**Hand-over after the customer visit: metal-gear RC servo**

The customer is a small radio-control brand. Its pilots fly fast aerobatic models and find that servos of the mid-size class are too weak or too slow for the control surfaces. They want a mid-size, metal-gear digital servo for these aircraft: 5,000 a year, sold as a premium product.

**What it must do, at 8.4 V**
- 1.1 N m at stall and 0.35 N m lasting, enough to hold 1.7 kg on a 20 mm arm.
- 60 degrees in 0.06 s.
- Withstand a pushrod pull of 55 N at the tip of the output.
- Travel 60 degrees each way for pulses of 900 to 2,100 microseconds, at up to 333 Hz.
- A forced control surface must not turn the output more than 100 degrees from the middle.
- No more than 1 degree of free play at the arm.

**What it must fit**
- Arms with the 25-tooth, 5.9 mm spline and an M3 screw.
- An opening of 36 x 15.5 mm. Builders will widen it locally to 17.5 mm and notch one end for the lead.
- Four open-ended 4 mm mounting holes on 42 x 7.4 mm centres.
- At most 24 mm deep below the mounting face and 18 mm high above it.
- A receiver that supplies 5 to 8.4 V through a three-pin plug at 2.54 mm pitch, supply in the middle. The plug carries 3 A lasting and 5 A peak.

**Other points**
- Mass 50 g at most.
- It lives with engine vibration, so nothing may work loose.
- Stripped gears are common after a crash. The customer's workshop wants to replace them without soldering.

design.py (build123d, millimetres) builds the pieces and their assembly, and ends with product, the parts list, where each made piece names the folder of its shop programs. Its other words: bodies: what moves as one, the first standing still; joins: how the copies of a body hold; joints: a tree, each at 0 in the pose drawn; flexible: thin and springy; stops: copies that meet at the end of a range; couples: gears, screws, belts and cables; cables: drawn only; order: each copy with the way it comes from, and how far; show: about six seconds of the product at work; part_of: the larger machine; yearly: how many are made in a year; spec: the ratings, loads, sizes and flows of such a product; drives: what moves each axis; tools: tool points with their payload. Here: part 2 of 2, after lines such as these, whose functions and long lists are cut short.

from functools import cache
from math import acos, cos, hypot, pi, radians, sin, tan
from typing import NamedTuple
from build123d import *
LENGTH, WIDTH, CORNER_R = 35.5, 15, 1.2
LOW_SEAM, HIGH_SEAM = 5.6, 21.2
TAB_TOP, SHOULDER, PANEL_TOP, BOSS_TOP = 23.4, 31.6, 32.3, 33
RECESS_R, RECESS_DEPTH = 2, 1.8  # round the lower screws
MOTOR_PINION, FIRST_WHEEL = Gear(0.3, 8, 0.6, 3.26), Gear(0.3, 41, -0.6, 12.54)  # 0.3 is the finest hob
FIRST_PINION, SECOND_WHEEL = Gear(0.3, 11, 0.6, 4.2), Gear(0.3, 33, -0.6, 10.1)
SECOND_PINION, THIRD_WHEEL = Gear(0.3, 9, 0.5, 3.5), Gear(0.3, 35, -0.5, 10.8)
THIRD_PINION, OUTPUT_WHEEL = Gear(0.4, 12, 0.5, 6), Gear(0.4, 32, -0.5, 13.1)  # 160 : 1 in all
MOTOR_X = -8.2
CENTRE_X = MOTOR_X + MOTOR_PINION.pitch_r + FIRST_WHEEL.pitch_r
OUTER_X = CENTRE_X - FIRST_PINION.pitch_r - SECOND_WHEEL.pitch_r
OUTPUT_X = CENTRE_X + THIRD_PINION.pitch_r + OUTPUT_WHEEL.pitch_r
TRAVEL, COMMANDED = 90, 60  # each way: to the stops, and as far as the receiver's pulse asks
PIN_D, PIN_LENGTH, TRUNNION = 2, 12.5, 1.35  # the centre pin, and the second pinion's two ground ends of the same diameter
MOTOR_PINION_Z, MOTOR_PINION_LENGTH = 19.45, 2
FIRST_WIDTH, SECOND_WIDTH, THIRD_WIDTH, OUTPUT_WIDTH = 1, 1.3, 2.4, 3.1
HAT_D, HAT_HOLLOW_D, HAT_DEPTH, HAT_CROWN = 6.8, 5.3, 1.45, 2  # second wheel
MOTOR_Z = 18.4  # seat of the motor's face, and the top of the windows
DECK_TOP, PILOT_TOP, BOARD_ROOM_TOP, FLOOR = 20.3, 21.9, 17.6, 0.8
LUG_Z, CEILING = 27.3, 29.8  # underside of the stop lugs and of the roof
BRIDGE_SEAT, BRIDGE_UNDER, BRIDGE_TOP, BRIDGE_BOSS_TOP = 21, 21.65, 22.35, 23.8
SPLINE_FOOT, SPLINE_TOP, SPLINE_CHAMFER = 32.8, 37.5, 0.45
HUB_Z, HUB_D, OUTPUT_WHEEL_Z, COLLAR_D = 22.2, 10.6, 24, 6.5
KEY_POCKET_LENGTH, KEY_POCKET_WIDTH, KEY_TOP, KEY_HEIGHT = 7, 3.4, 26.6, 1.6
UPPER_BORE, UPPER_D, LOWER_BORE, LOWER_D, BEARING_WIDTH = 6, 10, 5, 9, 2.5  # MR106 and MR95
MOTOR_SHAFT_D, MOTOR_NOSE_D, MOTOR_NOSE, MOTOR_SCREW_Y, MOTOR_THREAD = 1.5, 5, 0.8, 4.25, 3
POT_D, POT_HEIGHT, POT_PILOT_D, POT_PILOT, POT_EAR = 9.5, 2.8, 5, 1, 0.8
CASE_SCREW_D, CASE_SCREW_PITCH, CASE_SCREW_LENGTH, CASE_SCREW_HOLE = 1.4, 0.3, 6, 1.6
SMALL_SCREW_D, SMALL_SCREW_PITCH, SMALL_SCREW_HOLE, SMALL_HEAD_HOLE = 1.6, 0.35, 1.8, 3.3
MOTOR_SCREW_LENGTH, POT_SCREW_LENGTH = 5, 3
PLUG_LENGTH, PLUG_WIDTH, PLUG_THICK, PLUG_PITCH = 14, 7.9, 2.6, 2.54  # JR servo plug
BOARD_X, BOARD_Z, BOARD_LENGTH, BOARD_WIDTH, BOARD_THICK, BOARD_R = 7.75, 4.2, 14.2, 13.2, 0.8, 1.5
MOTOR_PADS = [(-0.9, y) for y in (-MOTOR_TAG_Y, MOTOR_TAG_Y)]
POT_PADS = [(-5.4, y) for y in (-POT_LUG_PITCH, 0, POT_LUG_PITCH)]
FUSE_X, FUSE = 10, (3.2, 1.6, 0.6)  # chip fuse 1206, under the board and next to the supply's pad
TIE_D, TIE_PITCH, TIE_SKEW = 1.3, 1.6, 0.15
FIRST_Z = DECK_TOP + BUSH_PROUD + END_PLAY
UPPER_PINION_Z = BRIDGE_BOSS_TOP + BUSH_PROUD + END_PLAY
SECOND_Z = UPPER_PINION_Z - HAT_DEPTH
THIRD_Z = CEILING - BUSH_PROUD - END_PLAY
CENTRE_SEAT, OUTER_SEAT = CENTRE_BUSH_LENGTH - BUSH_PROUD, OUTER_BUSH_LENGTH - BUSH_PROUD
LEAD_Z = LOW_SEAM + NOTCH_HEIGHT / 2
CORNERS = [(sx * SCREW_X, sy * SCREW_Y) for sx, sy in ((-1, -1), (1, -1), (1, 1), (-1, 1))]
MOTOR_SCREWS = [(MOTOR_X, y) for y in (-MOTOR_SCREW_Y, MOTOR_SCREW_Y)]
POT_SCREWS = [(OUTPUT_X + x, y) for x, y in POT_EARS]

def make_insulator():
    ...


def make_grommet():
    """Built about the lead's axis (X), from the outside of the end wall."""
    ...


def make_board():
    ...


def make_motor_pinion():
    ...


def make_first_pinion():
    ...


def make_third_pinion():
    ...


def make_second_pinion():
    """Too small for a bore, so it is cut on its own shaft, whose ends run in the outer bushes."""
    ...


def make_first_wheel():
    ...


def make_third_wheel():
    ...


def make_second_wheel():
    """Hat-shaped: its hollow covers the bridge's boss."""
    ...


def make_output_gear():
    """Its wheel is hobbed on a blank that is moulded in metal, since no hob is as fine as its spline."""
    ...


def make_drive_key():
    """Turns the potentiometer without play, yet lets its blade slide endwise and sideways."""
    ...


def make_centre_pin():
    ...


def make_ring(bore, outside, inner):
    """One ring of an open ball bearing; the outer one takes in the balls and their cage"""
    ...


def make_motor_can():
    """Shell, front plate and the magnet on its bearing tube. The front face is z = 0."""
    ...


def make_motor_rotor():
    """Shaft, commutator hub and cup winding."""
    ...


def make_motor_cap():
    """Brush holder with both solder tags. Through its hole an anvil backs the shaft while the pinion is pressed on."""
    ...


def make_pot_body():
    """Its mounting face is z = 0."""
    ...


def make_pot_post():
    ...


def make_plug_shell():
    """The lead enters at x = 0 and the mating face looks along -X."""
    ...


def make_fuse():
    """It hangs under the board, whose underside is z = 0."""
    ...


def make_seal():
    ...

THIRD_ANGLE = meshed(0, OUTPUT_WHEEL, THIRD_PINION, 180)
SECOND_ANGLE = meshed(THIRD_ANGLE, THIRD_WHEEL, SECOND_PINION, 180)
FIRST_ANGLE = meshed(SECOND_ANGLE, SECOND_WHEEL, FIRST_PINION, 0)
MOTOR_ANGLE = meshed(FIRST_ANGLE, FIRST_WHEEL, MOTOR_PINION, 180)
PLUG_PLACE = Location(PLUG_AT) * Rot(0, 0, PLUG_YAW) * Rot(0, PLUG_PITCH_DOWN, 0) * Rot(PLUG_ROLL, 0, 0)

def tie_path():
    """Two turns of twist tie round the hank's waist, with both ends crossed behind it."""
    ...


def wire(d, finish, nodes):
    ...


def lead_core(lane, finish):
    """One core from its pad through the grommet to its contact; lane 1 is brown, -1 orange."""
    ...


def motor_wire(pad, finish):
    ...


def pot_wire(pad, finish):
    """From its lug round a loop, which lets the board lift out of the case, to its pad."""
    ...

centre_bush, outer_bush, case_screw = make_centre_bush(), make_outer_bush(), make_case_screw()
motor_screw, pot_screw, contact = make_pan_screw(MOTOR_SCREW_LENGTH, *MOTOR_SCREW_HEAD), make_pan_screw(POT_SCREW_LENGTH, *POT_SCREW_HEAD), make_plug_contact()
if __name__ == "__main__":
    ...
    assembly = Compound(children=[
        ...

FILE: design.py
        Location((CENTRE_X, 0, DECK_TOP - CENTRE_SEAT)) * make_centre_pin(),  # Centre pin-1
        Location((MOTOR_X, 0, MOTOR_Z)) * make_motor_can(),  # Motor can-1
        Location((MOTOR_X, 0, MOTOR_Z)) * make_motor_cap(),  # Motor cap-1
        Location((MOTOR_X, 0, MOTOR_Z)) * make_motor_rotor(),  # Motor rotor-1
        Location((MOTOR_X, 0, MOTOR_PINION_Z), (0, 0, MOTOR_ANGLE)) * make_motor_pinion(),  # Motor pinion-1
        Location((CENTRE_X, 0, FIRST_Z + FIRST_WIDTH), (180, 0, -FIRST_ANGLE)) * make_first_wheel(),  # First wheel-1
        Location((CENTRE_X, 0, FIRST_Z), (0, 0, FIRST_ANGLE)) * make_first_pinion(),  # First pinion-1
        Location((OUTER_X, 0, SECOND_Z), (0, 0, SECOND_ANGLE)) * make_second_wheel(),  # Second wheel-1
        Location((OUTER_X, 0, UPPER_PINION_Z - TRUNNION), (0, 0, SECOND_ANGLE)) * make_second_pinion(),  # Second pinion-1
        Location((CENTRE_X, 0, THIRD_Z - THIRD_WIDTH), (0, 0, THIRD_ANGLE)) * make_third_wheel(),  # Third wheel-1
        Location((CENTRE_X, 0, THIRD_Z), (180, 0, -THIRD_ANGLE)) * make_third_pinion(),  # Third pinion-1
        Location((OUTPUT_X, 0, HUB_Z)) * make_output_gear(),  # Output gear-1
        Location((OUTPUT_X, 0, KEY_TOP - KEY_HEIGHT)) * make_drive_key(),  # Drive key-1
        Location((OUTPUT_X, 0, CEILING)) * make_ring(UPPER_BORE, UPPER_D, True),  # Upper bearing inner ring-1
        Location((OUTPUT_X, 0, CEILING)) * make_ring(UPPER_BORE, UPPER_D, False),  # Upper bearing outer ring-1
        Location((OUTPUT_X, 0, HUB_Z)) * make_ring(LOWER_BORE, LOWER_D, True),  # Lower bearing inner ring-1
        Location((OUTPUT_X, 0, HUB_Z)) * make_ring(LOWER_BORE, LOWER_D, False),  # Lower bearing outer ring-1
        Location((OUTPUT_X, 0, BOARD_ROOM_TOP)) * make_pot_body(),  # Potentiometer body-1
        Location((OUTPUT_X, 0, BOARD_ROOM_TOP)) * make_pot_post(),  # Potentiometer post-1
        Location((BOARD_X, 0, BOARD_Z)) * make_board(),  # Control board-1
        Location((FUSE_X, 0, BOARD_Z)) * make_fuse(),  # Fuse-1
        Location((0, 0, FLOOR)) * make_insulator(),  # Insulator-1
        Location((LENGTH / 2, 0, LEAD_Z)) * make_grommet(),  # Grommet-1
        *[Location((x, y, TAB_TOP)) * case_screw for x, y in CORNERS],  # Case screw
        *[Location((x, y, RECESS_DEPTH), (180, 0, 0)) * case_screw for x, y in CORNERS],  # Case screw
        *[Location((x, y, BRIDGE_SEAT)) * motor_screw for x, y in MOTOR_SCREWS],  # Motor screw
        *[Location((x, y, BOARD_ROOM_TOP - POT_EAR), (180, 0, 0)) * pot_screw for x, y in POT_SCREWS],  # Potentiometer screw
        PLUG_PLACE * make_plug_shell(),  # Plug shell-1
        *[PLUG_PLACE * Pos(0, k * PLUG_PITCH) * contact for k in (-1, 0, 1)],  # Plug contact
        Location((-LENGTH / 2, 0, LOW_SEAM), (0, -90, 0)) * make_seal(),  # Inspection seal-1
    ])

UP, DOWN = [0, 0, 1], [0, 0, -1]
CASE = {"material": "aluminium 6061-T6", "finish": "black anodised"}
GEAR_STEEL = {"material": "alloy steel 42CrMo4", "finish": "steel"}
CASE_HARDENED = {"material": "case-hardening steel 16MnCr5", "finish": "steel"}
MOTOR = "coreless DC motor 17 x 14.6, shaft 1.5 with a knurled end 1 x 2, 8.4 V 1.15 A rated, 28000 rpm, stall torque 9.5 mNm"
POT = "servo potentiometer 9.5 mm, 5k linear, 220 degrees, flatted post 3"
PLUG = "JR servo plug, 3 contacts at 2.54, crimped on a flat 3 x 22 AWG lead, 3 A lasting, 5 A peak"
UPPER_BEARING, LOWER_BEARING = "ball bearing MR106, open, 6 x 10 x 2.5, radial play MC5", "ball bearing MR95, open, 5 x 9 x 2.5, radial play MC5"


def thread(male, d, pitch, start, end):
    return {"male": male, "d": d, "pitch": pitch, "from": start, "to": end}


def hinge(name, moves, x, z, **more):
    return {"name": name, "type": "hinge", "on": "case", "moves": moves, "at": [x, 0, z], "axis": UP, **more}


def put(copies, way, travel):
    return {"put": copies, "from": way, "travel": travel}


def group(name, first, *steps):
    return {"group": name, "steps": [{"put": first}, *steps]}


product = {
    "name": "Mid-size digital servo",
    "yearly": 5000,
    "part_of": "radio-controlled model aircraft",
    "pieces": {
        "Top cover": {"folder": "top_cover", **CASE},
        "Middle case": {"folder": "middle_case", **CASE},
        "Bottom cover": {"folder": "bottom_cover", **CASE},
        "Bridge": {"folder": "bridge", "material": "aluminium 6061-T6", "finish": "aluminium"},
        "Centre bush": {"folder": "centre_bush", "material": "phosphor bronze", "finish": "bronze"},
        "Outer bush": {"folder": "outer_bush", "material": "phosphor bronze", "finish": "bronze"},
        "Motor pinion": {"folder": "motor_pinion", "material": "brass C360", "finish": "brass"},
        "First wheel": {"folder": "first_wheel", "material": "aluminium 7075-T6", "finish": "aluminium"},
        "First pinion": {"folder": "first_pinion", **GEAR_STEEL},
        "Second wheel": {"folder": "second_wheel", **GEAR_STEEL},
        "Second pinion": {"folder": "second_pinion", **CASE_HARDENED},
        "Third wheel": {"folder": "third_wheel", **CASE_HARDENED},
        "Third pinion": {"folder": "third_pinion", **CASE_HARDENED},
        "Output gear": {"folder": "output_gear", **CASE_HARDENED, "finish": "nickel"},
        "Drive key": {"folder": "drive_key", "material": "acetal (POM)", "finish": "white plastic", "flexible": True},
        "Control board": {"folder": "control_board", "material": "FR4", "finish": "green"},
        "Insulator": {"folder": "insulator", "material": "PET", "finish": "white plastic"},
        "Grommet": {"folder": "grommet", "material": "rubber NBR", "finish": "black rubber"},
        "Centre pin": {"bought": "hardened and ground precision pin 2 h5 x 12.5, steel", "material": "hardened steel, 60 HRC", "finish": "ground steel"},
        "Upper bearing inner ring": {"bought": UPPER_BEARING, "material": "bearing steel", "finish": "steel", "grams": 0.2},
        "Upper bearing outer ring": {"bought": UPPER_BEARING, "material": "bearing steel", "finish": "steel", "grams": 0.4},
        "Lower bearing inner ring": {"bought": LOWER_BEARING, "material": "bearing steel", "finish": "steel", "grams": 0.15},
        "Lower bearing outer ring": {"bought": LOWER_BEARING, "material": "bearing steel", "finish": "steel", "grams": 0.4},
        "Motor can": {"bought": MOTOR, "material": "steel, nickel plated", "finish": "nickel", "grams": 12.5,
                      "threads": [thread(False, SMALL_SCREW_D, SMALL_SCREW_PITCH, [0, y, 0], [0, y, -MOTOR_THREAD]) for _, y in MOTOR_SCREWS]},
        "Motor cap": {"bought": MOTOR, "material": "PBT-GF30", "finish": "black plastic", "grams": 0.5},
        "Motor rotor": {"bought": MOTOR, "material": "steel shaft, copper winding", "finish": "copper", "grams": 1.5},
        "Potentiometer body": {"bought": POT, "material": "PBT-GF30", "finish": "black plastic", "grams": 0.4},
        "Potentiometer post": {"bought": POT, "material": "acetal (POM)", "finish": "black plastic", "grams": 0.1},
        "Case screw": {"bought": "socket cap screw M1.4 x 6, DIN 912, key 1.3", "material": "stainless steel", "finish": "nickel",
                       "threads": [thread(True, CASE_SCREW_D, CASE_SCREW_PITCH, [0, 0, 0], [0, 0, -CASE_SCREW_LENGTH])]},
        "Motor screw": {"bought": f"precision pan head screw M1.6 x {MOTOR_SCREW_LENGTH}, JCIS 10-70 type 3, cross recess 0", "material": "steel", "finish": "zinc steel",
                        "threads": [thread(True, SMALL_SCREW_D, SMALL_SCREW_PITCH, [0, 0, 0], [0, 0, -MOTOR_SCREW_LENGTH])]},
        "Potentiometer screw": {"bought": f"ISO7045 M1.6x{POT_SCREW_LENGTH}"},
        "Fuse": {"bought": "chip fuse 1206, 4 A, 32 V DC, opens within 5 s at 10 A", "material": "ceramic", "finish": "white plastic", "grams": 0.01},
        "Plug shell": {"bought": PLUG, "material": "PA6", "finish": "black plastic", "grams": 0.2},
        "Plug contact": {"bought": PLUG, "material": "phosphor bronze", "finish": "gold", "grams": 0.05},
        "Inspection seal": {"bought": "self-adhesive inspection seal, 7 mm", "material": "PET", "finish": "white plastic"},
    },
    "bodies": {
        "case": ["Middle case-1"],
        "output": ["Output gear-1", "Drive key-1", "Upper bearing inner ring-1", "Lower bearing outer ring-1", "Potentiometer post-1"],
        "third gear": ["Third wheel-1", "Third pinion-1"],
        "second gear": ["Second wheel-1", "Second pinion-1"],
        "first gear": ["First wheel-1", "First pinion-1"],
        "rotor": ["Motor rotor-1", "Motor pinion-1"],
    },
    "joins": [
        ["Centre bush-1", "Middle case-1", "press"], ["Centre bush-2", "Top cover-1", "press"],
        ["Outer bush-1", "Bridge-1", "press"], ["Outer bush-2", "Top cover-1", "press"],
        ["Motor pinion-1", "Motor rotor-1", "press"],
        # The notches carry the torque, and retaining compound fills the play at their flanks
        ["First wheel-1", "First pinion-1", "press"], ["Second wheel-1", "Second pinion-1", "press"], ["Third wheel-1", "Third pinion-1", "press"],
        ["Drive key-1", "Output gear-1", "press"], ["Drive key-1", "Potentiometer post-1", "clamp"],
        ["Upper bearing outer ring-1", "Top cover-1", "press"], ["Lower bearing outer ring-1", "Output gear-1", "press"],
        ["Control board-1", "Middle case-1", "glue"],  # silicone, which peels off; pegs locate the board, and the bottom cover's ledge cages it
        ["Fuse-1", "Control board-1", "glue"],  # soldered, with the board's other parts
        ["Insulator-1", "Bottom cover-1", "glue"], ["Inspection seal-1", "Bottom cover-1", "glue"], ["Inspection seal-1", "Middle case-1", "glue"],
    ],
    "joints": [
        hinge("output", "output", OUTPUT_X, CEILING, range=[-TRAVEL, TRAVEL]),
        hinge("third gear", "third gear", CENTRE_X, THIRD_Z - THIRD_WIDTH),
        hinge("second gear", "second gear", OUTER_X, UPPER_PINION_Z + HAT_CROWN),
        hinge("first gear", "first gear", CENTRE_X, FIRST_Z + FIRST_WIDTH),
        hinge("rotor", "rotor", MOTOR_X, MOTOR_Z),
    ],
    "stops": [{"joint": "output", "at": end, "between": ["Output gear-1", "Top cover-1"]} for end in (-TRAVEL, TRAVEL)],
    "couples": [
        {"follows": "third gear", "drive": "output", "ratio": -OUTPUT_WHEEL.teeth / THIRD_PINION.teeth, "between": ["Third pinion-1", "Output gear-1"]},
        {"follows": "second gear", "drive": "third gear", "ratio": -THIRD_WHEEL.teeth / SECOND_PINION.teeth, "between": ["Second pinion-1", "Third wheel-1"]},
        {"follows": "first gear", "drive": "second gear", "ratio": -SECOND_WHEEL.teeth / FIRST_PINION.teeth, "between": ["First pinion-1", "Second wheel-1"]},
        {"follows": "rotor", "drive": "first gear", "ratio": -FIRST_WHEEL.teeth / MOTOR_PINION.teeth, "between": ["Motor pinion-1", "First wheel-1"]},
    ],
    # 9.5 mN m x 160 x 0.72 = 1.1 N m at stall; 28000 rpm / 160 = 1050 deg/s, or 0.06 s for 60 degrees
    "drives": [{"joint": "output", "by": ["Motor can-1", "Motor rotor-1"], "rated": 0.35, "peak": 1.1, "speed": 1000, "brake": False}],
    "tools": [{"on": "Output gear-1", "at": [OUTPUT_X, 0, SPLINE_TOP], "payload_kg": 1.7}],  # a pushrod's pull on the user's 20 mm arm (0.33 N m), put on the axis
    # Rails: VBAT, 5 to 8.4 V and 3.7 A at most, from the receiver through the red and brown cores to J1 and the fuse F1, for the bridge and its gate drivers U3 and U4;
    #        +3V3, 10 mA, from the regulator U2, for the controller U1, the current amplifier U5, the drivers' input reference and the potentiometer.
    # Motor (3.6 A at stall): MOSFET bridge Q1 to Q4 (12 A), through J2 and two wires. Potentiometer: J3 and three wires to U1's converter.
    # The bridge is pulsed at 100 kHz, which the winding smooths: the rated torque takes 1.15 A mean and 1.17 A rms.
    # U5 raises the 10 mV/A of the shunt R2 to 0.5 V/A. U1 samples that at the end of a pulse and sums its square:
    # after 0.5 s of stall it folds back to the motor's rated 1.15 A.
    # Its comparator ends any pulse in which the motor reaches 3.6 A, which keeps a reversal at speed within the plug's 5 A.
    # Command: the pulse on the orange core. There is no brake, fan or stop button: cutting the supply frees the output.
    "cables": [
        lead_core(1, "#5e2622 plastic"), lead_core(0, "#d62222 plastic"), lead_core(-1, "#e67a28 plastic"),
        motor_wire(MOTOR_PADS[0], "black plastic"), motor_wire(MOTOR_PADS[1], "red plastic"),
        pot_wire(POT_PADS[0], "red plastic"), pot_wire(POT_PADS[1], "white plastic"), pot_wire(POT_PADS[2], "black plastic"),
        wire(TIE_D, "black plastic", tie_path()),  # the twist tie, which carries no current
    ],
    # The potentiometer's blade is turned along the case before the output gear goes on; the key's mouth takes up 15 degrees of error.
    # Gears and bearings are greased, and all twelve screws set with medium thread locker. The lead comes with its plug crimped on:
    # it is threaded through the grommet and soldered before the board goes in, though the plug stands last here
    "order": [
        {"put": ["Middle case-1"]},
        put(["Centre bush-1"], UP, 8),
        put(["Potentiometer body-1", "Potentiometer post-1"], DOWN, 24),
        put(["Potentiometer screw-1", "Potentiometer screw-2"], DOWN, 16),
        put(["Centre pin-1"], UP, 10),
        group("first gear", ["First wheel-1"], put(["First pinion-1"], UP, 4)),
        put(["@first gear"], UP, 12),
        group("motor", ["Motor can-1", "Motor cap-1", "Motor rotor-1"], put(["Motor pinion-1"], UP, 4)),
        put(["@motor"], DOWN, 20),
        group("bridge", ["Bridge-1"], put(["Outer bush-1"], UP, 4)),
        put(["@bridge"], UP, 12),
        put(["Motor screw-1", "Motor screw-2"], UP, 16),
        group("second gear", ["Second wheel-1"], put(["Second pinion-1"], UP, 6)),
        put(["@second gear"], UP, 10),
        group("output", ["Output gear-1"], put(["Drive key-1"], DOWN, 6), put(["Lower bearing outer ring-1", "Lower bearing inner ring-1"], DOWN, 5)),
        put(["@output"], UP, 15),
        group("third gear", ["Third wheel-1"], put(["Third pinion-1"], DOWN, 4)),
        put(["@third gear"], UP, 15),
        group("top cover", ["Top cover-1"], put(["Centre bush-2", "Outer bush-2"], DOWN, 12),
              put(["Upper bearing outer ring-1", "Upper bearing inner ring-1"], DOWN, 12)),
        put(["@top cover"], UP, 18),
        put([f"Case screw-{n}" for n in (1, 2, 3, 4)], UP, 18),
        put(["Grommet-1"], DOWN, 8),
        group("control board", ["Control board-1"], put(["Fuse-1"], DOWN, 4)),
        put(["@control board"], DOWN, 6),
        group("bottom cover", ["Bottom cover-1"], put(["Insulator-1"], UP, 8)),
        put(["@bottom cover"], DOWN, 8),
        put([f"Case screw-{n}" for n in (5, 6, 7, 8)], DOWN, 10),
        put(["Inspection seal-1"], [-1, 0, 0], 10),
        put(["Plug shell-1", "Plug contact-1", "Plug contact-2", "Plug contact-3"], UP, 20),
    ],
    "show": [
        {"move": {"output": COMMANDED}, "seconds": 1},
        {"move": {"output": -COMMANDED}, "seconds": 1.5},
        {"move": {"output": COMMANDED / 2}, "seconds": 1},
        {"move": {"output": -COMMANDED / 2}, "seconds": 0.5},
        {"move": {"output": COMMANDED}, "seconds": 1},
        {"move": {"output": 0}, "seconds": 1},
    ],
    "spec": {
        "grams": 43,
        "volts": 8.4,
        "loads": [{"joint": "output", "newton_metres": 1.1},
                  {"on": "Output gear-1", "newtons": 55, "way": [0, 1, 0], "at": [OUTPUT_X, 0, SPLINE_TOP]}],  # the pushrod at stall
    },
}
